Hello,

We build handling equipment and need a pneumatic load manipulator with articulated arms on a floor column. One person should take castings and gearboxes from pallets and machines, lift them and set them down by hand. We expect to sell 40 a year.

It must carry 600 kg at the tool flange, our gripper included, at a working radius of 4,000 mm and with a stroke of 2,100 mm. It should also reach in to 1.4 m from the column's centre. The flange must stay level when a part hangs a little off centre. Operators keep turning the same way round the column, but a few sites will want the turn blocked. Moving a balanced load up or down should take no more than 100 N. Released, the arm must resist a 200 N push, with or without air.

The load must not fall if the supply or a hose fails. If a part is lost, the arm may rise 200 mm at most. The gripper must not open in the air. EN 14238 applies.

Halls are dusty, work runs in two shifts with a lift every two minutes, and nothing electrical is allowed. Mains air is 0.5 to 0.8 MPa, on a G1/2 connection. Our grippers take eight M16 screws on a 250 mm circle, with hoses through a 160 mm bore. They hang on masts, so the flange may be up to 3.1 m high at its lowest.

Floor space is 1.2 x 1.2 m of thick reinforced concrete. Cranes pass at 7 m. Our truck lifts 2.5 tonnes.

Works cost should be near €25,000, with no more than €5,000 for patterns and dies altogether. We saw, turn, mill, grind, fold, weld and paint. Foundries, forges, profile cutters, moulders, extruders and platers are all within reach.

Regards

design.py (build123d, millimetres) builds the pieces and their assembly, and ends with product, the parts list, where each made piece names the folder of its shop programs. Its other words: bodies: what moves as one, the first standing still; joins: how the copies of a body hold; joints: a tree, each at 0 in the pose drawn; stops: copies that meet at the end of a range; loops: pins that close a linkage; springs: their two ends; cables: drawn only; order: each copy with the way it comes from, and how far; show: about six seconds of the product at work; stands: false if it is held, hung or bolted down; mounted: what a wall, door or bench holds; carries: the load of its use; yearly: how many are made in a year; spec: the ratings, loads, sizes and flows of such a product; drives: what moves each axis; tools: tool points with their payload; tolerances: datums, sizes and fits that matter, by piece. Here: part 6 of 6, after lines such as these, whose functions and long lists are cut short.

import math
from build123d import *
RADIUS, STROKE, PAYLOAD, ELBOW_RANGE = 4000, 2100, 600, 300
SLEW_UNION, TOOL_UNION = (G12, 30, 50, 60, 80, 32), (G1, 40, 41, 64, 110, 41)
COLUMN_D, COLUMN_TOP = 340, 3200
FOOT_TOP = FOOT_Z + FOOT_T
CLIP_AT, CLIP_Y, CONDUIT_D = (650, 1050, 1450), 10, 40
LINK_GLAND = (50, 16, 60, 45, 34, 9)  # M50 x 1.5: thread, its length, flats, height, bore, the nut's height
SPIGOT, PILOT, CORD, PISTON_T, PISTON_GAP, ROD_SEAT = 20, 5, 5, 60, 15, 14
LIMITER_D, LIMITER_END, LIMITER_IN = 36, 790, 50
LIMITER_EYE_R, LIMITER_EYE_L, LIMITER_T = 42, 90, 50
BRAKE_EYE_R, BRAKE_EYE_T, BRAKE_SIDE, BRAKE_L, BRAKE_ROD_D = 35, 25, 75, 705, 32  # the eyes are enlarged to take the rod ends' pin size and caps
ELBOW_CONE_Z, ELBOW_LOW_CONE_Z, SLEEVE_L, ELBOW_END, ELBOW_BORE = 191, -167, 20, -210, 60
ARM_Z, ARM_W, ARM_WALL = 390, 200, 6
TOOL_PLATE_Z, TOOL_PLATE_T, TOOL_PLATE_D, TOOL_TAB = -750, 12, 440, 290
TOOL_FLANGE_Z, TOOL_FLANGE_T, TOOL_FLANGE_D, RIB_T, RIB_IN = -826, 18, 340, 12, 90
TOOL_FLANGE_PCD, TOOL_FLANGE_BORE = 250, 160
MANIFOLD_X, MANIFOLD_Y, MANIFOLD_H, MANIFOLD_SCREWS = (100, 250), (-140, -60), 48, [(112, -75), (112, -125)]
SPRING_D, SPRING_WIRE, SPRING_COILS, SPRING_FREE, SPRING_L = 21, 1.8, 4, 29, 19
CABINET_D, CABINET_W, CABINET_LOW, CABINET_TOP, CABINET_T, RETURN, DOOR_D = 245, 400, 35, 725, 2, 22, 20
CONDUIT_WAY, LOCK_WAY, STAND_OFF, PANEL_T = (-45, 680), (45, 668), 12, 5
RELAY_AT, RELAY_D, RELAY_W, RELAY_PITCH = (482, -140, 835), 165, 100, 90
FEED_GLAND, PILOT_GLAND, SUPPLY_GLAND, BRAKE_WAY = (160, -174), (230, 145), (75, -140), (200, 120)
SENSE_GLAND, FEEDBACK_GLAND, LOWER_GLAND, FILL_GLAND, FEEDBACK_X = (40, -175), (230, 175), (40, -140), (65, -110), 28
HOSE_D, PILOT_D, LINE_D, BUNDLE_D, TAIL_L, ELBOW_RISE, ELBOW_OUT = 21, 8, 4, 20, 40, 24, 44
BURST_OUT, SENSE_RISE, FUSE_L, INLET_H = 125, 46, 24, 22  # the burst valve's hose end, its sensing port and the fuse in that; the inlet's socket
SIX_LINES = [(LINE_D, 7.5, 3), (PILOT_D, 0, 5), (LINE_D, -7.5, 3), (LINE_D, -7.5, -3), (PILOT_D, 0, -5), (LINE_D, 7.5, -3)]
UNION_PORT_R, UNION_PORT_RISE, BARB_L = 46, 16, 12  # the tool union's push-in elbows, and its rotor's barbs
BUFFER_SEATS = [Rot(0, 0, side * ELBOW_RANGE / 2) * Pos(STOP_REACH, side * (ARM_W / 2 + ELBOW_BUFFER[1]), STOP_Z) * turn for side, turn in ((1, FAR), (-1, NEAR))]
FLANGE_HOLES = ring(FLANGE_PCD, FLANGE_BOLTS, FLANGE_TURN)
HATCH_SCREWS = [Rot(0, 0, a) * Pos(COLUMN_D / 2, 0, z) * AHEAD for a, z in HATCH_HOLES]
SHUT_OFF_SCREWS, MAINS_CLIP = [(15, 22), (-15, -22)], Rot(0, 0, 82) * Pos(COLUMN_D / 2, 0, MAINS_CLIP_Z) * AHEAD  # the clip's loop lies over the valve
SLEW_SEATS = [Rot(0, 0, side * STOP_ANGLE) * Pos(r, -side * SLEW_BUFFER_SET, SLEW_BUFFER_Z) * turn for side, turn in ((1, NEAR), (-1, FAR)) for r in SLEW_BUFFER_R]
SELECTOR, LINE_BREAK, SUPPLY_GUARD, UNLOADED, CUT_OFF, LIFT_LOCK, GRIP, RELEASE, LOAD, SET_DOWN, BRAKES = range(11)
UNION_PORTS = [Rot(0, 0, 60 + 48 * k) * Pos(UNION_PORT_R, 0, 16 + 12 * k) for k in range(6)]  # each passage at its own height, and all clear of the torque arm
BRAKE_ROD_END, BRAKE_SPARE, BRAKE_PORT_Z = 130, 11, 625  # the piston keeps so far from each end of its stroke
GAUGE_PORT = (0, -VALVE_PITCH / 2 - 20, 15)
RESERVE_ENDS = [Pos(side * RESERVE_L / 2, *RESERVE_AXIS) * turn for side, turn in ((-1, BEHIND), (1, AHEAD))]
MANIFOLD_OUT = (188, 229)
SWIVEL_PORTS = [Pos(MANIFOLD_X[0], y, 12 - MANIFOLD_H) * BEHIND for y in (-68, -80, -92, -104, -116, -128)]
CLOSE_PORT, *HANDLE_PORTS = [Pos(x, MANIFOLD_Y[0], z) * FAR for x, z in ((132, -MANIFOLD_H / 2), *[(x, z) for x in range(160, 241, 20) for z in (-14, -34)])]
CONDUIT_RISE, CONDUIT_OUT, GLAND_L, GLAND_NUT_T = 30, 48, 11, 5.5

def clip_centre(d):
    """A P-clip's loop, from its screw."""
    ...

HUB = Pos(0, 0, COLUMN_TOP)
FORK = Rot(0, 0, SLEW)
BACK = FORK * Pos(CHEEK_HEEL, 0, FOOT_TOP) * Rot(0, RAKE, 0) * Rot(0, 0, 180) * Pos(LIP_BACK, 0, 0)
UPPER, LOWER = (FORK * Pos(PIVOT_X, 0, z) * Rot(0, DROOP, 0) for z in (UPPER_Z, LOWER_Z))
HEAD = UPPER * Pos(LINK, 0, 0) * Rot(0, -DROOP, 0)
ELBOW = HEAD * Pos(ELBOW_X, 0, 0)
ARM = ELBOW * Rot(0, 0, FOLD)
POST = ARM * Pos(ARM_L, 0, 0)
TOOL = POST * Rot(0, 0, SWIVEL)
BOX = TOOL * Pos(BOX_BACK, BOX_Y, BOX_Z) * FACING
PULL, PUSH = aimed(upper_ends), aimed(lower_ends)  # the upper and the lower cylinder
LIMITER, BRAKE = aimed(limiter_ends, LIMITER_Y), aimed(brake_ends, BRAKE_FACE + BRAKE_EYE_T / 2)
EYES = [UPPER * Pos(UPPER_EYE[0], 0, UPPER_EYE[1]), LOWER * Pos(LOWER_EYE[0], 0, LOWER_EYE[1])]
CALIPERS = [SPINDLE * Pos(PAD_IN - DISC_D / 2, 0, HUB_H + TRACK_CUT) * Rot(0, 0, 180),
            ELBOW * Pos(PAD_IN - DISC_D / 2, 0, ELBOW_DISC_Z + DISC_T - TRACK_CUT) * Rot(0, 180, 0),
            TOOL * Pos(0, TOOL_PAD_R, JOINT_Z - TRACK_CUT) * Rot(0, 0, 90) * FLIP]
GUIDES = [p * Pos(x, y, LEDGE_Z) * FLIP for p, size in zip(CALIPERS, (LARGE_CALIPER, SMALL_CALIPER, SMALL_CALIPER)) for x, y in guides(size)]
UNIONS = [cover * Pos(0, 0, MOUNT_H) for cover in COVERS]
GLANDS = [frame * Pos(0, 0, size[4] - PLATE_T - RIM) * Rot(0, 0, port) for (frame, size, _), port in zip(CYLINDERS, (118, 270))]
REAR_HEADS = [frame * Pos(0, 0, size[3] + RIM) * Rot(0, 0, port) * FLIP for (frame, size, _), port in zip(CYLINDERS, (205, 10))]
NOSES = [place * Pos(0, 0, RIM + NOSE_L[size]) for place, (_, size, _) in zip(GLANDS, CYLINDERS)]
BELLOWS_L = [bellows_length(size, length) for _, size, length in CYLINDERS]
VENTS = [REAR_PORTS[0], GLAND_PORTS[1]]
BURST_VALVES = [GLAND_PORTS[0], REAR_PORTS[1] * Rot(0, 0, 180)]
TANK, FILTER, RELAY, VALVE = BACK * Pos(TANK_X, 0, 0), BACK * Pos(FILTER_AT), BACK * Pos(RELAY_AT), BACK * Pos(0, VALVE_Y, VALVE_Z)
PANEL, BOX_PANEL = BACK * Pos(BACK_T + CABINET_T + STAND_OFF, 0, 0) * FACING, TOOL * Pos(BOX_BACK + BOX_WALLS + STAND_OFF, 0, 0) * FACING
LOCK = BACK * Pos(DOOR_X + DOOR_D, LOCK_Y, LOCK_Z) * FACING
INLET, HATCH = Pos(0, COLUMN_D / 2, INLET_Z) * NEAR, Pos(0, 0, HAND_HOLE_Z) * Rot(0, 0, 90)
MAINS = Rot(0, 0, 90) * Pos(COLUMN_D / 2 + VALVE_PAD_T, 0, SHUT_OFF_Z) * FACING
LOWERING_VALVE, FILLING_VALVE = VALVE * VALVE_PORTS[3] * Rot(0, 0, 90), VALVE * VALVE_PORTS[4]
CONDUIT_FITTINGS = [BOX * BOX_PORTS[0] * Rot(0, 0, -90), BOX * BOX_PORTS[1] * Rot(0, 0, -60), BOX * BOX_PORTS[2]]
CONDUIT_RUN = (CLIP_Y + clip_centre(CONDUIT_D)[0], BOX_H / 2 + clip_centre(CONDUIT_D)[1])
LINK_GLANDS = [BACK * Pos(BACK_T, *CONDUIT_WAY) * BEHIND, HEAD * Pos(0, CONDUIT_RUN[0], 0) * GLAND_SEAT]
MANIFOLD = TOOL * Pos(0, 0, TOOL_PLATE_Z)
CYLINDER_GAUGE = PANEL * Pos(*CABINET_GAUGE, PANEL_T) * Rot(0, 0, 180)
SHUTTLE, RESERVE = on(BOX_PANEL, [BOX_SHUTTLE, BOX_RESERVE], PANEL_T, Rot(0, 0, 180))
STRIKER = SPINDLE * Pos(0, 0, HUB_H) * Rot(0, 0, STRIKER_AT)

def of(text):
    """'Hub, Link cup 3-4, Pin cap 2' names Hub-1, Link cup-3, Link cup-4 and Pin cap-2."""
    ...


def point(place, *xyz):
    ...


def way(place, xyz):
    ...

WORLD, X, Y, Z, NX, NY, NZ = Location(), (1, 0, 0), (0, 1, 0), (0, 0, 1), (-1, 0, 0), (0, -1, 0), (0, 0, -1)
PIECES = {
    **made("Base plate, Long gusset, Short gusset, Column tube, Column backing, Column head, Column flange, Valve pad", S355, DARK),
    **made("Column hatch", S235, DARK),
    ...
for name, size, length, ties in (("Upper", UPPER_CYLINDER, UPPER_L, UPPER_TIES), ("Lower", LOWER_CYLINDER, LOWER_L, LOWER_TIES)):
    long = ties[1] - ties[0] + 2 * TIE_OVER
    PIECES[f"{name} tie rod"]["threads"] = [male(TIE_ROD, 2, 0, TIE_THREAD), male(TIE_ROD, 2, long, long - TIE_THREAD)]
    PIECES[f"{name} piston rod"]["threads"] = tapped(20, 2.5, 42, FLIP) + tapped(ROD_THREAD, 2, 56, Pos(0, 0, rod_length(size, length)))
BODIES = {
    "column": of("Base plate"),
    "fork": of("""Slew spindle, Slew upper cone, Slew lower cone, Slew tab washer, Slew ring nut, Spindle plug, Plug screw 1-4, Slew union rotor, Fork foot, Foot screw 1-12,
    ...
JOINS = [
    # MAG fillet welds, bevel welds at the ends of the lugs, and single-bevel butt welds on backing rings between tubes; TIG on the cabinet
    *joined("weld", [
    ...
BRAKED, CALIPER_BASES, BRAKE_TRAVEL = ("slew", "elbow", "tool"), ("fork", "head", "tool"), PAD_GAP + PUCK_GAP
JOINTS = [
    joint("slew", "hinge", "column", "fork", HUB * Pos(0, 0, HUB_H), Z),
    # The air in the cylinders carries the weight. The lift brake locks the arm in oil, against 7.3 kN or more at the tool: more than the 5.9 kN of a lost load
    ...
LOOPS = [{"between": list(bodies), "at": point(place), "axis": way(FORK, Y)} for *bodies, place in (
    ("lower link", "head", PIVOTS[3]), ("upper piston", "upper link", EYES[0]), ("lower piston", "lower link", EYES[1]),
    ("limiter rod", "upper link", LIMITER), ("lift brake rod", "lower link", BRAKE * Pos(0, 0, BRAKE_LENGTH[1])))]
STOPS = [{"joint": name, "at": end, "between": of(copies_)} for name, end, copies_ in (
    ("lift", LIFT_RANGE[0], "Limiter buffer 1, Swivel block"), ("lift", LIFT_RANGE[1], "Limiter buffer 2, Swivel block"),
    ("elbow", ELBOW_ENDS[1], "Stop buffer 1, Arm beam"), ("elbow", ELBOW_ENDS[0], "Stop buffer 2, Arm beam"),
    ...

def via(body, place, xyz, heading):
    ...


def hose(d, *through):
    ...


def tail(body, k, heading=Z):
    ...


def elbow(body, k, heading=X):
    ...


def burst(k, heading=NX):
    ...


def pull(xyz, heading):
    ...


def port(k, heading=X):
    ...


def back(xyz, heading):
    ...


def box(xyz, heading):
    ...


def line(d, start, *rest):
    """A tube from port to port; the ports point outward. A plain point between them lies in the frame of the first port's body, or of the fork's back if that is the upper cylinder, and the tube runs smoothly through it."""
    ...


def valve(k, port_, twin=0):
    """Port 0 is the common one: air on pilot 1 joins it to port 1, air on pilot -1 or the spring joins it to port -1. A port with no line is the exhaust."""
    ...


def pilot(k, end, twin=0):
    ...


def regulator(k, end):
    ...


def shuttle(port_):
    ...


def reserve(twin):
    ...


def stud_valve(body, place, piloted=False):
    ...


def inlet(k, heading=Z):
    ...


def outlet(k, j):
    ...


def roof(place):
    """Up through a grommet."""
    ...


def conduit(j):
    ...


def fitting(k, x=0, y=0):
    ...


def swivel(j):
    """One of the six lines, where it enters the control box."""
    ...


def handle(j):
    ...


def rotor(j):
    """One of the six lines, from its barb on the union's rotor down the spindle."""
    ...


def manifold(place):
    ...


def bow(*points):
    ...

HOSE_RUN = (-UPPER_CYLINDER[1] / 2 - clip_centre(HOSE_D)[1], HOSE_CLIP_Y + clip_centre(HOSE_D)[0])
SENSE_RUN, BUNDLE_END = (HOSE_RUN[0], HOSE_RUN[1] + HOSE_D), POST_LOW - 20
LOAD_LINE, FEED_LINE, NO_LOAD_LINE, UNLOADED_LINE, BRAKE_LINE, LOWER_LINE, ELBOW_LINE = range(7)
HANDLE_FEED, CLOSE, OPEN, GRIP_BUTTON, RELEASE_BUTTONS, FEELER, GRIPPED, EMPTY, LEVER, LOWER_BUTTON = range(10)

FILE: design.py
# Cable ties hold the thin lines along the fork, the upper link and the head; they are not drawn
CABLES = [
    # Mains air and working air
    hose(HOSE_D, tail("column", 2), *[via("column", MAINS_CLIP, (x, *clip_centre(HOSE_D)), NX) for x in (20, -20)], elbow("column", 3, NX)),
    hose(HOSE_D, via("column", INLET, (0, 0, -45), NZ), via("column", INLET, (0, -125, -COLUMN_D / 2), NY), tail("column", 0, NZ)),
    hose(HOSE_D, tail("fork", 1), via("fork", FORK, (0, 0, FOOT_TOP + 10), Z), back((-55, 70, 330), Z), back((-55, 85, 700), Z), back((-5, 88, 790), (1, 0.1, 0.9)),
         back((45, 112, 900), Z), back((45, 112, 1440), (0.1, 0.1, 0.9)), back((55, 128, 1515), (0.2, 0, 0.9)), elbow("fork", 0, NX)),
    hose(HOSE_D, elbow("fork", 1), back((255, -171, 941), (0.3, 0.3, -1)), tail("fork", 3, NZ)),
    hose(HOSE_D, tail("fork", 4), back((200, -156, 815), (-1, 0, 0.35)), tail("fork", 5, NZ)),
    hose(HOSE_D, tail("fork", 6), back((34, -92, 880), NZ), back((-10, -84, 790), (-1, 0.1, -0.9)), back((-62, -88, 690), NZ), back((-60, -70, 400), NZ),
         back((-160, -55, 275), (-1, 0.1, -0.1)), burst(1)),
    hose(HOSE_D, tail("fork", 7), back((75, -112, 1440), (-0.1, 0.1, 1)), pull((*HOSE_RUN, -40), Z), pull((*HOSE_RUN, 50), Z), pull((-145, 92, 300), (0.1, 0.1, 1)),
         pull((-119.5, 119.5, 500), (0.14, 0.14, 1)), pull((-92, 150, 720), (0.07, 0.08, 1)), burst(0)),
    hose(HOSE_D, elbow("fork", 2), back((106, -196, 900), NZ), back((*FEED_GLAND, CABINET_TOP + 25), NZ), back((*FEED_GLAND, CABINET_TOP - 10), NZ), back((184, -143, 613), (-0.1, 0.4, -0.9)), inlet(0, NZ)),
    # Cylinder pressure, from the fuse on the upper burst valve to the cabinet, and on to the relay's feedback, three valves and the gauge; nothing there draws air
    hose(LINE_D, via("upper cylinder", BURST_VALVES[0], (0, 0, SENSE_RISE + FUSE_L), Z), via("upper cylinder", BURST_VALVES[0], (40, 0, SENSE_RISE + FUSE_L + 22), X),
         pull((-78, 168, 720), (-0.02, -0.1, -1)), pull((-119.5, 119.5, 400), (-0.2, -0.2, -1)), pull((-140, 106, 280), (-0.2, -0.03, -1)), pull((*SENSE_RUN, 50), NZ), pull((*SENSE_RUN, -40), NZ),
         back((72, -140, 1440), (0.1, -0.15, -1)), back((40, -182, 1250), NZ), back((*SENSE_GLAND, CABINET_TOP + 25), NZ), back((*SENSE_GLAND, CABINET_TOP - 25), NZ),
         back((48, -140, 630), (0.1, 1, -0.6)), back((60, -60, 610), (0.3, 1, -0.2)), back((122, 30, 555), (0.2, 1, -0.8)), inlet(2, NZ)),
    line(LINE_D, outlet(2, 3), *roof(FEEDBACK_GLAND), back((280, 168, CABINET_TOP + 50), (1, -0.3, 0)), back((465, 30, 812), (0.7, -1, 0.3)),
         via("fork", RELAY, (FEEDBACK_X, RELAY_W / 2 + 14, 0), Y)),
    line(LINE_D, outlet(2, 0), pilot(LINE_BREAK, 1)),
    line(LINE_D, outlet(2, 2), pilot(SUPPLY_GUARD, 1)),
    line(LINE_D, outlet(2, 4), pilot(UNLOADED, 1)),
    line(LINE_D, outlet(2, 5), (70, 128, 484), (79, 113, 648), via("fork", CYLINDER_GAUGE, GAUGE_PORT, NY)),
    # Cabinet: load and no-load pressure, selector, relay; no-load pressure goes on to the unloaded valve and the filling valve
    line(LINE_D, outlet(0, 0), regulator(0, 1)),
    line(LINE_D, outlet(0, 4), regulator(1, 1)),
    line(LINE_D, regulator(0, -1), (96, -128, 253), valve(SELECTOR, 1)),
    line(LINE_D, regulator(1, -1), valve(SELECTOR, -1, 1)),
    line(LINE_D, valve(SELECTOR, -1, -1), (127, -5, 252), pilot(UNLOADED, -1, 1)),
    line(LINE_D, pilot(UNLOADED, -1, -1), (88, 107, 305), (76, -94, 677), *roof(FILL_GLAND), (53, -39, 1065), stud_valve("fork", FILLING_VALVE)),
    line(PILOT_D, valve(SELECTOR, 0), (142, -55, 333), *roof(PILOT_GLAND), back((275, 137, CABINET_TOP + 45), (0.7, -0.1, -0.1)), back((440, 20, 800), (0.7, -1, 0.3)),
         via("fork", RELAY, (0, RELAY_W / 2 + 14, 0), Y)),
    # Cabinet: the line-break valve feeds the unloaded valve and the supply guard, whose air goes through the cut-off valve to the blocking valve
    line(LINE_D, outlet(0, 5), (94, 16, 422), valve(LINE_BREAK, 1)),
    line(LINE_D, valve(LINE_BREAK, 0, -1), (96, 43, 368), valve(SUPPLY_GUARD, -1)),
    line(LINE_D, valve(LINE_BREAK, 0, 1), (111, 41, 379), valve(UNLOADED, -1)),
    line(LINE_D, outlet(0, 3), (62, -39, 458), (52, 52, 301), pilot(SUPPLY_GUARD, -1)),
    line(LINE_D, valve(SUPPLY_GUARD, 0, -1), valve(CUT_OFF, -1)),
    line(PILOT_D, valve(CUT_OFF, 0), (122, -108, 370), *roof(SUPPLY_GLAND), (129, -167, 974), via("fork", VALVE, (94, 30, -40), X)),
    # Cabinet: brake air for slew and elbow. It pilots the lock valve, which gives the lift brake the guard's air, and at rest the lower button's
    line(PILOT_D, outlet(1, 5), back((*BRAKE_WAY, CABINET_LOW + 8), NZ), back((*BRAKE_WAY, CABINET_LOW - 6), NZ), (211, 24, -23), port(0)),
    line(PILOT_D, outlet(1, 3), (87, 52, 163), (87, -40, 576), conduit(ELBOW_LINE)),
    line(LINE_D, outlet(1, 0), (78, 48, 184), (75, 22, 277), pilot(LIFT_LOCK, 1)),
    line(LINE_D, valve(SUPPLY_GUARD, 0, 1), (88, 40, 302), valve(LIFT_LOCK, 1)),
    line(PILOT_D, valve(LIFT_LOCK, 0), (86, 10, 415), back((20, *LOCK_WAY), NX), back((-15, *LOCK_WAY), NX), via("fork", FORK, (-85, -25, 4425), (0.3, 0.5, 1)),
         via("upper link", UPPER, (-10, 95, -115), (1, 0.4, 0)), via("upper link", UPPER, (90, 102, -110), X), via("upper link", UPPER, (380, 100, -105), X),
         via("lift brake", BRAKE, (60, -10, 215), Z), via("lift brake", BRAKE, (90, 0, BRAKE_PORT_Z - 40), Z), via("lift brake", BRAKE, (BRAKE_SIDE / 2 + 13, 0, BRAKE_PORT_Z), X)),
    # Cabinet: the lower button's air goes to the cut-off valve, the lock valve and the lowering valve
    line(LINE_D, conduit(LOWER_LINE), (63, -86, 492), pilot(CUT_OFF, 1, -1)),
    line(LINE_D, pilot(CUT_OFF, 1, 1), (61, -41, 277), valve(LIFT_LOCK, -1, -1)),
    line(LINE_D, valve(LIFT_LOCK, -1, 1), (99, -9, 206), (63, -130, 659), *roof(LOWER_GLAND), (47, -94, 934), stud_valve("fork", LOWERING_VALVE, piloted=True)),
    # Cabinet: the other five lines to the control box
    line(PILOT_D, outlet(0, 2), (81, -40, 463), (105, -12, 575), conduit(FEED_LINE)),
    line(PILOT_D, conduit(BRAKE_LINE), (76, 19, 466), inlet(1)),
    line(LINE_D, conduit(LOAD_LINE), (75, -48, 647), (56, -116, 328), pilot(SELECTOR, 1)),
    line(LINE_D, conduit(NO_LOAD_LINE), (48, -39, 613), (81, -140, 124), pilot(SELECTOR, -1)),
    line(LINE_D, valve(UNLOADED, 0), (66, 49, 502), conduit(UNLOADED_LINE)),
    # The conduit, from gland to gland; the elbow's brake line leaves it in the head, and the other six go on in a sleeve
    hose(CONDUIT_D, via("fork", LINK_GLANDS[0], (0, 0, LINK_GLAND[3]), Z),
         *bow(((-20, 6, 90), (1, -0.4, 0.6)), ((214, -56, 150), X), ((456, 7, 113), (1, 0.4, -0.2)), *[((x + end, *CONDUIT_RUN), X) for x in CLIP_AT for end in (-10, 10)],
              ((1610, -24, 125), (1, -1, 0.5)), ((1759, -92, 162), X), ((1910, -23, 133), (0.7, 0.7, -0.4))),
         via("head", LINK_GLANDS[1], (0, 0, LINK_GLAND[3]), NZ)),
    line(PILOT_D, via("head", LINK_GLANDS[1], (0, 11, -LINK_GLAND[1]), NZ), (172, 82, -286), (155, 138, -259), via("head", HEAD, (112, 135, -170), Z), via("head", HEAD, (112, 135, 40), Z), port(1)),
    line(BUNDLE_D, via("head", LINK_GLANDS[1], (0, -5, -LINK_GLAND[1]), NZ), (257, 17, -282), via("head", ELBOW, (0, 0, ELBOW_END), Z), via("outer arm", ARM, (0, 0, ARM_Z - 98), Z),
         via("outer arm", ARM, (98, 0, ARM_Z), X), via("outer arm", POST, (-120, 0, ARM_Z), X), via("outer arm", POST, (0, 0, ARM_Z - 120), NZ), via("outer arm", POST, (0, 0, BUNDLE_END), Z)),
    # The six lines, to the tool union's elbows, and from its rotor to the manifold
    *[hose(d, via("outer arm", POST, (x, y, BUNDLE_END), NZ), via("outer arm", UNIONS[1] * place, (0, 0, TOOL_UNION[4] + 10 - place.position.Z), NZ),
           via("outer arm", UNIONS[1] * place, (0, 0, UNION_PORT_RISE), NZ)) for (d, x, y), place in zip(SIX_LINES, UNION_PORTS)],
    line(LINE_D, *rotor(LOAD_LINE), manifold(SWIVEL_PORTS[0])),
    line(LINE_D, *rotor(LOWER_LINE), (35, -32, -764), manifold(SWIVEL_PORTS[1])),
    line(PILOT_D, *rotor(FEED_LINE), (11, -4, -769), manifold(SWIVEL_PORTS[2])),
    line(PILOT_D, *rotor(BRAKE_LINE), manifold(SWIVEL_PORTS[3])),
    line(LINE_D, *rotor(NO_LOAD_LINE), manifold(SWIVEL_PORTS[4])),
    line(LINE_D, *rotor(UNLOADED_LINE), (29, -73, -772), manifold(SWIVEL_PORTS[5])),
    # From the manifold to the control box: a conduit with the six lines, and one with the ten of handle and gripper. The open line's twin port pilots the gripper's check valve
    hose(28, via("tool", CONDUIT_FITTINGS[0], (CONDUIT_OUT, 0, CONDUIT_RISE), X), box((384, 284, -660), NZ), box((300, 180, -838), (-0.6, -1, -0.1)),
         box((MANIFOLD_OUT[0], MANIFOLD_Y[1] + 26, TOOL_PLATE_Z - MANIFOLD_H / 2), NY)),
    hose(28, via("tool", CONDUIT_FITTINGS[2], (0, 0, CONDUIT_OUT), Z), box((285, 90, -828), (-0.6, -1, 0)), box((MANIFOLD_OUT[1], MANIFOLD_Y[1] + 26, TOOL_PLATE_Z - MANIFOLD_H / 2), NY)),
    line(LINE_D, manifold(HANDLE_PORTS[3]), (206, -191, -770), (196, -180, -742), stud_valve("tool", MANIFOLD * CLOSE_PORT, piloted=True)),
    hose(PILOT_D, via("tool", CONDUIT_FITTINGS[1], (CONDUIT_OUT, 0, CONDUIT_RISE), X), box((160, 308, -715), (-1, 0.1, 0)), box((45, 314, -718), NX),
         box((-70, 300, -700), (-1, -0.6, 0.4)), box((-108, 253, -652), (0.1, -0.9, 0.7)), port(2, NX)),
    # Control box: the feed goes to the brake valve, and through a check valve to the reserve, which feeds handle and gripper
    line(PILOT_D, swivel(FEED_LINE), (385, 70, -490), valve(BRAKES, 1, -1)),
    line(PILOT_D, valve(BRAKES, 0, -1), (370, 64, -512), swivel(BRAKE_LINE)),
    line(PILOT_D, valve(BRAKES, 0, 1), (380, 52, -552), fitting(1)),
    line(LINE_D, valve(BRAKES, 1, 1), (373, 31, -518), (340, 131, -403), stud_valve("tool", RESERVE * RESERVE_ENDS[0])),
    line(LINE_D, reserve(-1), (400, -23, -553), handle(HANDLE_FEED)),
    line(LINE_D, reserve(1), (310, -207, -310), regulator(2, 1)),
    line(LINE_D, regulator(2, -1), (353, -226, -507), valve(GRIP, 0)),
    line(LINE_D, valve(GRIP, 1), (385, 5, -612), handle(CLOSE)),
    line(LINE_D, valve(GRIP, -1), (354, -152, -526), (355, 122, -644), handle(OPEN)),
    # Control box: the lever, the lower button and the grip button; the gripper's sensor selects load or no load
    line(LINE_D, handle(LEVER), (319, 158, -652), pilot(BRAKES, 1)),
    line(LINE_D, handle(LOWER_BUTTON), swivel(LOWER_LINE)),
    line(LINE_D, handle(GRIP_BUTTON), (352, 132, -654), (314, -180, -603), pilot(GRIP, 1)),
    line(LINE_D, handle(GRIPPED), valve(LOAD, -1)),
    line(LINE_D, valve(LOAD, 0), (346, -1, -509), swivel(LOAD_LINE)),
    line(LINE_D, handle(EMPTY), shuttle(1)),
    line(LINE_D, shuttle(0), (357, 157, -454), swivel(NO_LOAD_LINE)),
    # Control box: the release buttons' only way is through the set-down valve, which the feeler pilots. Behind it they cut the load signal, select no load, and reach the release valve
    line(LINE_D, handle(FEELER), pilot(SET_DOWN, 1)),
    line(LINE_D, handle(RELEASE_BUTTONS), valve(SET_DOWN, 1)),
    line(LINE_D, valve(SET_DOWN, 0, -1), shuttle(-1)),
    line(LINE_D, valve(SET_DOWN, 0, 1), (336, -68, -597), pilot(LOAD, 1, -1)),
    line(LINE_D, pilot(LOAD, 1, 1), (348, -124, -597), valve(RELEASE, 1)),
    line(LINE_D, swivel(UNLOADED_LINE), (399, 79, -506), pilot(RELEASE, 1)),
    line(LINE_D, valve(RELEASE, 0), (340, -192, -445), pilot(GRIP, -1)),
]


# ---- Order of assembly
def first(text):
    return {"put": [text] if text[0] == "@" else of(text)}


def put(text, place=WORLD, side=Z, travel=100):
    return {**first(text), "from": way(place, side), "travel": travel}


def moved(text, place, *legs):
    return {**first(text), "path": [[math.hypot(*leg) * v for v in way(place, leg)] for leg in legs]}


def group(name, *steps):
    return {"group": name, "steps": list(steps)}


def both(text, place, travel, k=1):
    """A near and a far copy, each from its side; {} stands for its number."""
    return [put(text.format(k + j, k + j), place, side, travel) for j, side in enumerate((Y, NY))]


def unit_bolts(what, *sides_):
    return [put(f"Bearing unit {what} {k}", FORK, side, 40) for k, side in zip(range(1, 9), sides_ * 4)]


def link_bearings(k):
    """A dummy pin keeps each sleeve in line until the pivot's own pin pushes it out."""
    return [step for j in (k, k + 2) for near, far in [both("Link cup {}, Link cone {}", FORK, 60, j)]
            for step in (near, put(f"Cone sleeve {(j + 1) // 2}", FORK, NY, 320), far, *both("Link seal {}", FORK, 60, j), *both("Bearing spacer {}", FORK, 60, j))]


def pinned(pin_, cap, shim, side):
    """The gap is measured at each side, and its shims are slid in before the pin."""
    return [put(f"Pivot shim {shim}-{shim + 1}", FORK, side, 190), put(pin_, FORK, Y, 430), *both("Pin cap {}", FORK, 20, cap), *both("Pin cap screw {}", FORK, 50, cap)]


def eye_pinned(k):
    return [*[put(f"Eye spacer {2 * k - j}", EYES[k - 1], Z if k == 1 else NZ, 120) for j in (0, 1)], put(f"Eye pin {k}", FORK, Y, 100),
            *both("Eye cap {}", FORK, 20, 2 * k - 1), *both("Eye cap screw {}", FORK, 30, 2 * k - 1)]


def cylinder_steps(name, k, frame, *back_plate):
    ties, side = 8 * k - 7, name.lower()
    return [
        group(f"{side} piston", first(f"{name} piston"), put(f"{name} piston seal", frame, Z, 30), {"put": of(f"{name} guide band"), "in_place": "wound"},
              put(f"Rod O-ring {k}", frame, Z, 20), put(f"{name} piston rod", frame, Z, 20), put(f"Piston washer {k}", frame, NZ, 40), put(f"Piston screw {k}", frame, NZ, 90)),
        group(f"{side} gland", first(f"{name} gland"), put(f"Rod bush {k}", frame, NZ, 50), put(f"Rod seal {k}", frame, Z, 135), put(f"Rod wiper {k}", frame, Z, 20),
              put(f"{name} O-ring 2", frame, NZ, 20)),
        group(f"{side} rear head", first(f"{name} rear head"), put(f"{name} O-ring 1", frame, Z, 20)),
        group(f"{side} cylinder", *back_plate, put(f"@{side} rear head", frame, Z, 20), put(f"{name} barrel", frame, Z, 30), put(f"@{side} piston", frame, Z, 900),
              put(f"@{side} gland", frame, Z, 900), put(f"{name} front plate", frame, Z, 900), put(f"{name} tie rod 1-4", frame, Z, 1100),
              *[put(f"{what} {ties + j}-{ties + j + 3}", frame, end, 40) for what in ("Tie rod washer", "Tie rod nut") for j, end in ((0, NZ), (4, Z))],
              put(f"{name} bellows", frame, Z, 900), put(f"Rod clip {k}", frame, Z, 100), put(f"Rod end nut {k}", frame, Z, 20),
              put(f"Rod end body {k}, Rod end ball {k}", frame, Z, 70), put(f"Burst valve {k}", BURST_VALVES[k - 1], Z, 20),
              put(("Sensing fuse", "Sensing plug")[k - 1], BURST_VALVES[k - 1], Z, 10), put(f"Vent silencer {k}", VENTS[k - 1], Z, 20))]


def caliper_steps(k, name, size, copy, screws, *bracket):
    """A caliper on its bracket. The slew brake's cylinder goes in last, through the yoke."""
    place, pair_ = CALIPERS[k - 1], f"{2 * k - 1}-{2 * k}"
    cylinder = [put(f"@brake cylinder {k}", place, Z, 60), put(f"{size} cylinder screw {screws}", place, Z, 100)]
    return [group(f"brake cylinder {k}", first(f"{size} brake cylinder {copy}, {size} brake piston {copy}"), put(f"{size} brake puck {copy}", place, NZ, 20)),
            group(f"caliper {k}", first(f"{size} caliper body {copy}"), put(f"Brake pad {k}", place, Z, 90), put(f"Pad lock nut {k}", place, NZ, 20),
                  put(f"Caliper spring {pair_}", place, Z, 20), *cylinder * (k > 1)),
            group(name, *bracket, put(f"@caliper {k}", place, NZ, 110), put(f"Caliper guide screw {pair_}", place, NZ, 110), *cylinder * (k == 1))]


ORDER = [
    first("Base plate"), put("Column tube"), put("Valve pad", MAINS, Z, 20),
    *[put(f"{kind} gusset {k + 1}", Rot(0, 0, start + 90 * k), (1, 0, 1), 60) for kind, start in (("Long", 45), ("Short", 0)) for k in range(4)],
    group("column head", first("Column head"), put("Column flange")),  # welded and faced on its own
    put("Column backing"), put("@column head"), put("Jacking nut 1-4"), put("Jacking screw 1-4"), put("Anchor stud 1-4"), put("Anchor washer 1-4"), put("Anchor nut 1-4"),
    put("Air inlet", INLET, Z, 60),
    group("spindle plug", first("Spindle plug"), put("Hose tail 2")),
    group("slew disc", first("Slew brake disc"), put("Parked stop bolt 1-3"), put("Parked stop nut 1-3", HUB, NZ, 50)),
    group("hub", first("Hub"), put("Hub flange", HUB, NZ, 60), put("Slew upper cup, Slew upper cone"), put("@slew disc"), put("Hub cap"), put("Hub cap screw 1-8"),
          put("Slew seal"), put("Slew spindle", HUB, Z, 400), put("Slew lower cup, Slew lower cone", HUB, NZ, 130),
          put("Slew tab washer", HUB, NZ, 70), put("Slew ring nut", HUB, NZ, 70), put("@spindle plug", HUB, NZ, 150), put("Plug screw 1-4", HUB, NZ, 50), put("Hub cover", HUB, NZ, 20), put("Hub cover screw 1-6", HUB, NZ, 30),
          put("Union mount 1", HUB, NZ, 20), put("Slew union housing, Slew union rotor", HUB, NZ, 70), put("Union screw 1", HUB, NZ, 100), put("Hose tail 1", HUB, NZ, 20)),
    put("@hub", HUB, Z, 160),
    *[moved(f"Flange bolt {k + 1}", HUB, (0, 0, 120), (x, y, 0)) for k, (x, y) in enumerate(FLANGE_HOLES)],
    put("Flange washer 1-8", HUB, NZ, 40), put("Flange nut 1-8", HUB, NZ, 40), put("Hose elbow 4", INLET, Z, 20),
    group("shut-off valve", first("Shut-off valve"), put("Hose tail 3", MAINS, Y, 20), put("Non-return valve", MAINS, NY, 20)),
    put("@shut-off valve", MAINS, Z, 20), put("Shut-off screw 1-2", MAINS, Z, 70), put("Hose clip 2", MAINS_CLIP, Z, 20), put("Clip screw with thread lock 5", MAINS_CLIP, Z, 40),
    put("Column hatch", HATCH, X, 20), *[put(f"Hatch screw {k + 1}", HATCH * place, Z, 20) for k, place in enumerate(HATCH_SCREWS)],
    group("fork", first("Fork foot"), put("Near cheek"), put("Far cheek"), put("Back plate", BACK, X), put("Back tie 1-2", BACK, X), put("Front tie", FORK, X), put("Stop finger", FORK, X), put("Slew striker", FORK, NZ),
          *both("Levelling lug {}", FORK, 30), *both("Levelling lug {}", FORK, 30, 3), *both("Draw lug {}", FORK, 30), put("Limiter bracket", FORK, Y), put("Limiter anchorage", FORK, NY),
          put("Valve plate", BACK, X), *[put(f"Slew buffer {k + 1}", STRIKER * seat, Z, 150) for k, seat in enumerate(SLEW_SEATS)]),
    put("@fork", HUB, Z, 30), put("Foot screw 1-12", HUB, Z, 80), moved("Stop dog", FORK, (0, 90, 0), (0, 0, 120), (300, 0, 0)), put("Stop dog bolt 1-2", FORK, NY, 60),
    put("Swivel block", FORK, NY, 40), put("Limiter keeper", FORK, NY, 20), put("Keeper screw 1-4", FORK, NY, 45),
    *caliper_steps(1, "slew brake", "Slew", 1, "1-4", first("Caliper hanger"), put("Caliper yoke", FORK, NX, 20), put("Caliper abutment 1-2", FORK, NZ, 40)),
    put("@slew brake", FORK, NX, 150), put("Hanger bolt 1-2", FORK, NX, 40),
    group("cabinet", first("Cabinet shell"), put("Cabinet roof", BACK, Z, 20), put("Cabinet floor", BACK, NZ, 20),
          moved("Hinge nut 1-4", BACK, (0, -50, 0), (60, 0, 0)), moved("Shelf nut 1-3", BACK, (0, 0, -20), (0, 60, 0), (200, 0, 0)),
          put("Hose grommet, Pilot grommet 1-2, Line grommet 1-4", BACK, Z, 10), put("Pilot grommet 3", BACK, NZ, 10), put("Pilot grommet 4", BACK, NX, 10),
          put("Link gland 1", BACK, NX, 20), put("Link gland nut 1", BACK, X, 260)),
    group("door", first("Cabinet door"), put("Hinge socket half 1-2", BACK, Y, 20), put("Lock housing, Lock knob", LOCK, Z, 40), put("Lock nut", LOCK, NZ, 40),
          put("Lock tongue", LOCK, NZ, 20), put("Lock screw", LOCK, NZ, 20)),
    group("cabinet panel", first("Cabinet panel"), put("Pilot valve 1-3, Memory valve, Sequence valve 1-2, Cylinder gauge, Balance regulator 1-2, Distributor 1-3", PANEL, Z, 20),
          put("Valve screw 1-24", PANEL, Z, 100)),
    put("@cabinet", BACK, X, 400), put("Panel spacer 1-4", BACK, X, 260), put("@cabinet panel", BACK, X, 260), put("Cabinet screw 1-4", BACK, X, 260),
    moved("@door", BACK, (0, 16, 0), (150, 0, 0)), put("Hinge pin half 1-2", BACK, NZ, 30), put("Hinge screw 1-4", BACK, Y, 15),
    group("relay", first("Relay valve, Relay knob"), put("Relay shelf", BACK, NZ, 20), put("Relay screw 1-2", BACK, NZ, 30), put("Hose tail 4-5", BACK, NX, 20), put("Exhaust silencer", BACK, X, 20)),
    put("@relay", BACK, NY, 200), put("Shelf screw 1-3", BACK, Z, 25),
    group("blocking valve", first("Blocking valve"), put("Hose tail 6-7", BACK, NZ, 20), put("Hose tail 8", BACK, Z, 20), put("Lowering valve, Filling valve", BACK, Y, 20)),
    put("@blocking valve", BACK, Z, 600), put("Blocking valve screw 1-4", BACK, NY, 30),
    put("Reservoir", BACK, Y, 400), put("Reservoir bolt 1-4", BACK, NX, 40), put("Safety valve", BACK, X, 20), put("Hose elbow 1", BACK, Z, 20),
    group("filter", first("Filter regulator"), put("Filter O-ring", BACK, Y, 10), put("Hose elbow 2", BACK, X, 20), put("Hose elbow 3", BACK, NX, 20)),
    put("@filter", BACK, NY, 100), put("Filter screw 1-2", BACK, NY, 110), put("Gauge", BACK, NY, 20),

    group("brake arm", first("Brake arm"), put("Brake stud", LOWER, Y, 40)),
    group("lower link", first("Lower link tube"), put("Lower link backing 1", LOWER, NX, 20), put("Lower link backing 2", LOWER, X, 20),
          put("Link saddle 1", LOWER, NX), put("Link saddle 2", LOWER, X), put("Cross tube 3", LOWER, NX), put("Cross tube 4", LOWER, X),
          put("Lower ear 1-2", LOWER, NZ), put("Brake block", LOWER, Y), *link_bearings(5), put("@brake arm", LOWER, Y), put("Brake arm bolt 1-2", LOWER, Y, 80),
          put("Conduit clip 1-3", LOWER, Z), put("Clip screw with thread lock 1-3", LOWER, Z, 60)),
    group("upper link", first("Upper link tube"), put("Upper link backing", UPPER, NX, 20), put("Upper link root", UPPER, NX),
          put("Tube end 1", UPPER, NX), put("Tube end 2", UPPER, X), put("Yoke plate 1-2", UPPER, NX), put("Yoke plate 3-4", UPPER, X),
          put("Cross tube 1-2", UPPER, Y, 400), put("Ear doubler", UPPER, Z), put("Upper ear 1-2", UPPER, Z), put("Limiter pin", UPPER, Y, 260), put("Brake pin", UPPER, Y, 260), *link_bearings(1)),
    *cylinder_steps("Lower", 2, PUSH, first("Cylinder foot plate"), put("Cylinder foot ear 1-2", PUSH, NZ)),
    *cylinder_steps("Upper", 1, PULL, first("Trunnion block"), *both("Trunnion bush {}", PULL, 50), put("Hose clip 1", PULL, NX, 20), put("Clip screw with thread lock 4", PULL, NX, 40)),
    put("@lower cylinder", PUSH, Z, 300), put("Lower shaft", FORK, Y, 500), put("Foot ear set screw 1-2", PUSH, NZ, 30), *both("Bearing unit housing {}, Bearing unit ring {}", FORK, 60),
    *unit_bolts("washer", Y, NY), *unit_bolts("bolt", Y, NY), *unit_bolts("nut", NY, Y), put("Bearing unit set screw 1-2", PUSH, X, 12),
    *both("Levelling plate {}", FORK, 40), *both("Clamp washer {}", FORK, 20), *both("Clamp bolt {}", FORK, 60), put("Clamp nut 1", FORK, NY, 30), put("Clamp nut 2", FORK, Y, 30),
    put("@lower link", LOWER, (1, 0, 1), 400), *pinned("Fork pin 2", 3, 5, X), *eye_pinned(2),
    group("limiter collar", first("Limiter collar"), put("Limiter buffer 1", LIMITER, Z, 30)),
    group("limiter rod", first("Limiter rod"), put("@limiter collar", LIMITER, NZ, 150), put("Limiter nut 1", LIMITER, NZ, 80), put("Collar set screw", LIMITER, X, 20)),
    put("@limiter rod", LIMITER, NZ, 600),
    put("@upper link", UPPER, (1, 0, 0.5), 400), *pinned("Fork pin 1", 1, 1, X),
    put("Levelling nut 1-2", FORK, X, 20), put("Levelling screw 1-2", FORK, X, 70), put("Levelling nut 3-4", FORK, NX, 20), put("Levelling screw 3-4", FORK, NX, 70),
    put("@upper cylinder", PULL, NX, 400), put("Trunnion spacer 1-2", FORK, X, 250), put("Upper shaft", FORK, Y, 420), put("Near anchor cap", FORK, Y, 30), put("Far anchor cap", FORK, NY, 30),
    *[step for text in ("Anchor cap washer {}", "Anchor cap bolt with thread lock {}") for k in (1, 3) for step in both(text, FORK, 30, k)], put("Draw screw 1-2", FORK, NX, 75), *eye_pinned(1),
    put("Lift brake body, Lift brake rod", FORK, Y), put("Eye cap 6-7", FORK, Y, 20), put("Eye cap screw 6-7", FORK, Y, 30),
    group("limiter eye", first("Limiter eye"), put("Limiter bush", LIMITER, Y, 50)),
    {**put("@limiter eye", FORK, Y), "aside": {copy: [(LIMITER_EYE_L - LIMITER_IN + 2) * v for v in way(LIMITER, Z)] for copy in of("Limiter rod, Limiter nut 1, Limiter collar, Collar set screw, Limiter buffer 1")}},
    put("Eye cap 5", FORK, Y, 20), put("Eye cap screw 5", FORK, Y, 30),
    group("limiter stop", first("Stop sleeve"), put("Limiter buffer 3", LIMITER, NZ, 50), put("Limiter buffer 2", LIMITER, NZ, 30)),
    *[put(text, LIMITER, Z, 150) for text in ("@limiter stop", "Limiter nut 2", "Limiter nut 3")],

    group("neck", first("Neck tube"), put("Neck flange", ARM, NZ)),  # welded and faced on its own
    group("arm beam", first("Arm beam"), put("Arm backing", ARM, NX, 20)),
    group("outer arm", first("Arm boss"), put("Arm saddle", ARM, X), put("Tail plate", ARM, NX), put("@arm beam", ARM, X), put("Drop post", ARM, NZ), put("Post plate", ARM, NZ),
          put("@neck", ARM, NZ), put("Elbow spindle", ARM, NZ, 20), put("Driver sleeve", ARM, NZ, 20), put("Elbow brake disc", ARM, NZ, 460),
          put("Boss screw 1-8", ARM, NZ, 70), put("Driver bolt", ARM, Z, 90), put("Boss lid", ARM, Z, 20), put("Boss lid screw 1-4", ARM, Z, 20)),
    *caliper_steps(2, "bridge", "Small", 1, "1-4", first("Bridge bar"), *both("Bridge plate {}", HEAD, 30), put("Caliper ledge 1", HEAD, NZ, 20)),
    group("stop block", first("Stop block"), *[put(f"Stop buffer {k + 1}", ELBOW * seat, Z, 30) for k, seat in enumerate(BUFFER_SEATS)]),
    group("elbow brake", first("@bridge"), put("@stop block", HEAD, X, 20), put("Stop block screw 1-2", HEAD, NX, 50)),
    group("elbow housing", first("Elbow housing"), put("Head web 1", HEAD, Z, 150), put("Head web 2", HEAD, NZ, 150)),  # welded and ground on its own
    group("head", first("Head wall"), *both("Head plate {}", HEAD, 40), put("Gland bracket", HEAD, X), put("@elbow housing", HEAD, X),
          put("Link gland 2", LINK_GLANDS[1], Z, 250), put("Link gland nut 2", LINK_GLANDS[1], NZ, 120),
          put("Elbow upper cup, Elbow upper cone", HEAD, Z, 60), put("Elbow upper seal", HEAD, Z, 20), put("@outer arm", HEAD, Z, 430),
          put("Elbow lower cup, Elbow lower cone", HEAD, NZ, 90), put("Elbow lower seal", HEAD, NZ, 50), put("Seal sleeve", HEAD, NZ, 50), put("Elbow tab washer", HEAD, NZ, 30),
          put("Elbow ring nut", HEAD, NZ, 30), put("@elbow brake", HEAD, NX, 250), put("Bridge shim 1-2", HEAD, NZ, 80),
          *both("Bridge bolt with thread lock {}", HEAD, 40), *both("Bridge bolt with thread lock {}", HEAD, 40, 3)),
    put("@head", HEAD, X, 300), *pinned("Head pin 1", 5, 3, NX), *pinned("Head pin 2", 7, 7, NX),
    group("casing", first("Casing"), *[put(f"Casing nut {k}", HEAD, side, 10) for k, side in zip(range(1, 5), (NY, Y) * 2)]),
    put("@casing", HEAD, X, 400), *both("Casing screw {}", HEAD, 40), *both("Casing screw {}", HEAD, 40, 3),

    group("tool plate", first("Tool plate"), put("Tool rib 1-4", TOOL, NZ, 20), put("Tool flange", TOOL, NZ, 20)),
    group("swivel", first("Swivel housing"), put("Tool lower cup, Tool lower cone", TOOL, NZ, 60), put("Tool seal", TOOL, NZ, 20), put("Tool spindle", TOOL, NZ, 260),
          put("Tool upper cup, Tool upper cone", TOOL, Z, 60), put("Tool tab washer", TOOL, Z, 30), put("Tool ring nut", TOOL, Z, 30), put("Tool brake disc", TOOL, Z, 90), put("Swivel dome", TOOL, Z, 30),
          put("Dome screw 1-4", TOOL, Z, 50), put("Union mount 2", TOOL, Z, 20), put("Tool union housing, Tool union rotor", TOOL, Z, 80), put("Union screw 2", TOOL, Z, 120)),
    put("@swivel", TOOL, NZ, 250), put("Swivel housing screw 1-8", TOOL, NZ, 190), put("@tool plate", TOOL, NZ, 20), put("Tool plate screw with thread lock 1-6", TOOL, NZ, 100),
    group("manifold", first("Tool manifold"), put("Gripper check valve", TOOL, NY, 20)),
    put("@manifold", TOOL, (1, -1, -0.1), 200), put("Manifold screw 1-2", TOOL, Z, 30),
    *caliper_steps(3, "tool brake", "Small", 2, "5-8", first("Caliper guard"), put("Guard web", TOOL, NX), put("Caliper ledge 2", TOOL, NX)),
    put("@tool brake", TOOL, Y, 150), put("Guard bolt 1-4", TOOL, Z, 25), put("Box carrier", TOOL, X, 200), put("Carrier bolt 1-3", TOOL, Z, 20),
    group("reserve", first("Air reserve"), put("Reserve check valve", RESERVE, NX, 20)),
    group("box panel", first("Box panel"), put("Pilot valve 4-7, Gripper valve, Gripper regulator, Shuttle valve", BOX, Z, 20), put("@reserve", BOX, Z, 20), put("Valve screw 25-40", BOX, Z, 100)),
    put("Control box", BOX, Z, 20), put("Conduit elbow 1-2", BOX, X, 20), put("Conduit gland", BOX, NY, 20), put("Conduit nut 1-2", BOX, NX, 10), put("Conduit nut 3", BOX, Y, 10),
    put("Panel spacer 5-8", BOX, Z, 140), put("@box panel", BOX, Z, 140),
    put("Box panel screw 1-4", BOX, Z, 140), put("Box panel nut 1-4", BOX, NZ, 20), put("Control box lid", BOX, Z, 20), put("Box lid screw 1-4", BOX, Z, 50),
]

product = {
    "name": "Pneumatic articulated load manipulator on a floor column, 600 kg",
    "yearly": 40,
    "pieces": PIECES,
    "bodies": BODIES,
    "joins": JOINS,
    "joints": JOINTS,
    "loops": LOOPS,
    "stops": STOPS,

    "springs": [{"copy": f"{name} bellows-1", "from": [f"{name.lower()} cylinder", point(nose)], "to": [f"{name.lower()} piston", point(nose, 0, 0, long)]}
                for name, nose, long in zip(("Upper", "Lower"), NOSES, BELLOWS_L)]
    + [{"copy": f"Caliper spring-{k + 1}", "from": [CALIPER_BASES[k // 2], point(guide)], "to": [f"{BRAKED[k // 2]} caliper", point(guide, 0, 0, SPRING_L)]} for k, guide in enumerate(GUIDES)],
    # Rated at 0.7 MPa, peak at 0.8. The empty arm floats at 0.32 MPa, 600 kg at 0.63. Slew, elbow and tool swivel are pushed by hand.
    # The speeds are those of the empty arm, 0.38 m/s at the tool; with 600 kg the relay's exhaust throttle allows 0.25 m/s. The relay's feedback makes up the hoses' losses.
    # The two strokes are one axis, the lift, and share one pressure; each is listed on its own slide
    "drives": [{"joint": "upper stroke", "by": of("Upper barrel, Upper piston"), "rated": 48100, "peak": 55000, "speed": 90, "brake": True},
               {"joint": "lower stroke", "by": of("Lower barrel, Lower piston"), "rated": 22000, "peak": 25100, "speed": 40, "brake": True}],
    "tools": [{"on": "Tool flange-1", "at": point(TOOL, 0, 0, TOOL_FLANGE_Z), "payload_kg": PAYLOAD}],
    # Supply: clean, dry air at 0.5 to 0.8 MPa, and 0.7 or more for the full load; nothing is electric.
    # Mains air: non-return valve, lockable shut-off valve at 1.4 m, inlet, slew union, 40 l reservoir with safety valve and drain, filter regulator; hoses of bore 13.
    # Locked out, the shut-off valve vents the reservoir; the handle's lower button then lets the arm down and empties the cylinders. All of it is done from the floor.
    # Working air: filter regulator, relay, blocking valve, a burst valve in each cylinder's port, rod side of the upper and back of the lower cylinder.
    # The burst valves shut at 7 and 1.5 l/s, a fall of 0.43 m/s. The sensing line leaves through a fuse, which shuts at 8 Nl/min: a smaller leak unbalances the arm by 70 N at most.
    # Pilot air: the load and the no-load regulator, selector, relay; the relay's restrictor spreads a change over 3 seconds.
    # Guard: the supply guard's air is on while the supply stands 0.03 MPa over the cylinders, and the line-break valve senses over 0.15 MPa. Without it the blocking valve and the lift brake shut.
    # Filling: the no-load regulator fills empty cylinders to 0.22 MPa through the filling valve, too little to raise the arm, and the guard comes on by itself.
    # Lowering: the lower button, fed from the reserve, shuts the blocking valve through the cut-off valve, opens the lift brake through the lock valve, and opens the lowering valve, set to 30 mm/s.
    # Grip: the button closes the gripper. Its sensor's "gripped" selects load through the load valve, its "empty" selects no load through the shuttle valve.
    # Release: two buttons in series pass the set-down valve only while the gripper's feeler touches a support under the part; with the part in the air, on the lower stop too, they do nothing.
    # Their signal selects no load only while they are held and the feeler touches, for "gripped" then selects load again. It opens the gripper through the release valve,
    # once the unloaded valve senses the cylinders within 0.01 MPa of no load.
    # The gripper has a close and an open line. Its check valve keeps the closing air in until the open line pilots it, and the reserve behind its own check valve makes up leaks: lost air opens nothing.
    # Brakes: springs apply the three calipers and the lift brake's stop valve; the handle's lever pilots the brake valve, whose air releases the calipers and pilots the lock valve.
    # If the load is lost with the lever held, the lift brake's overspeed valve shuts at 0.5 m/s at the tool, and the arm stands within 130 mm.
    # The manifold's lines: handle feed, grip, release, lever, lower; gripped, empty, feeler, close, open. Gripper and handle are made for each job, and are left out.
    "cables": CABLES,
    "order": ORDER,
    "show": [{"move": {"elbow": -110, "tool swivel": 90}, "seconds": 1.5}, {"move": {"lift": 48}, "seconds": 1.5},
             {"move": {"slew": 100, "tool swivel": 200}, "seconds": 2}, {"move": {"lift": -5, "elbow": -190}, "seconds": 1.5}],
    "carries": [{"on": ["Tool flange-1"], "newtons": PAYLOAD * 9.81}],
    "tolerances": {"together": [["Brake arm", "Brake block"]]},
    "stands": False,
    "mounted": of("Base plate, Anchor stud 1-4"),
    "spec": {"grams": 1850000,
             "mates": [["Tool flange-1", f"PCD {TOOL_FLANGE_PCD}"], ["Column head-1", "G1/2"], ["Non-return valve-1", "G1/2"]],
             "flows": [{"of": "air", "bar": 7, "in": point(BURST_VALVES[0], BURST_OUT - 3, 0, ELBOW_RISE), "out": point(GLANDS[0], 90, 0, -SPIGOT - 10), "bore": 10},
                       {"of": "air", "bar": 7, "in": point(BURST_VALVES[1], BURST_OUT - 3, 0, ELBOW_RISE), "out": point(REAR_HEADS[1], 50, 0, -SPIGOT - 10), "bore": 10}],
             "loads": [{"in": "Upper barrel-1", "bar": 8}, {"in": "Lower barrel-1", "bar": 8}]},
}
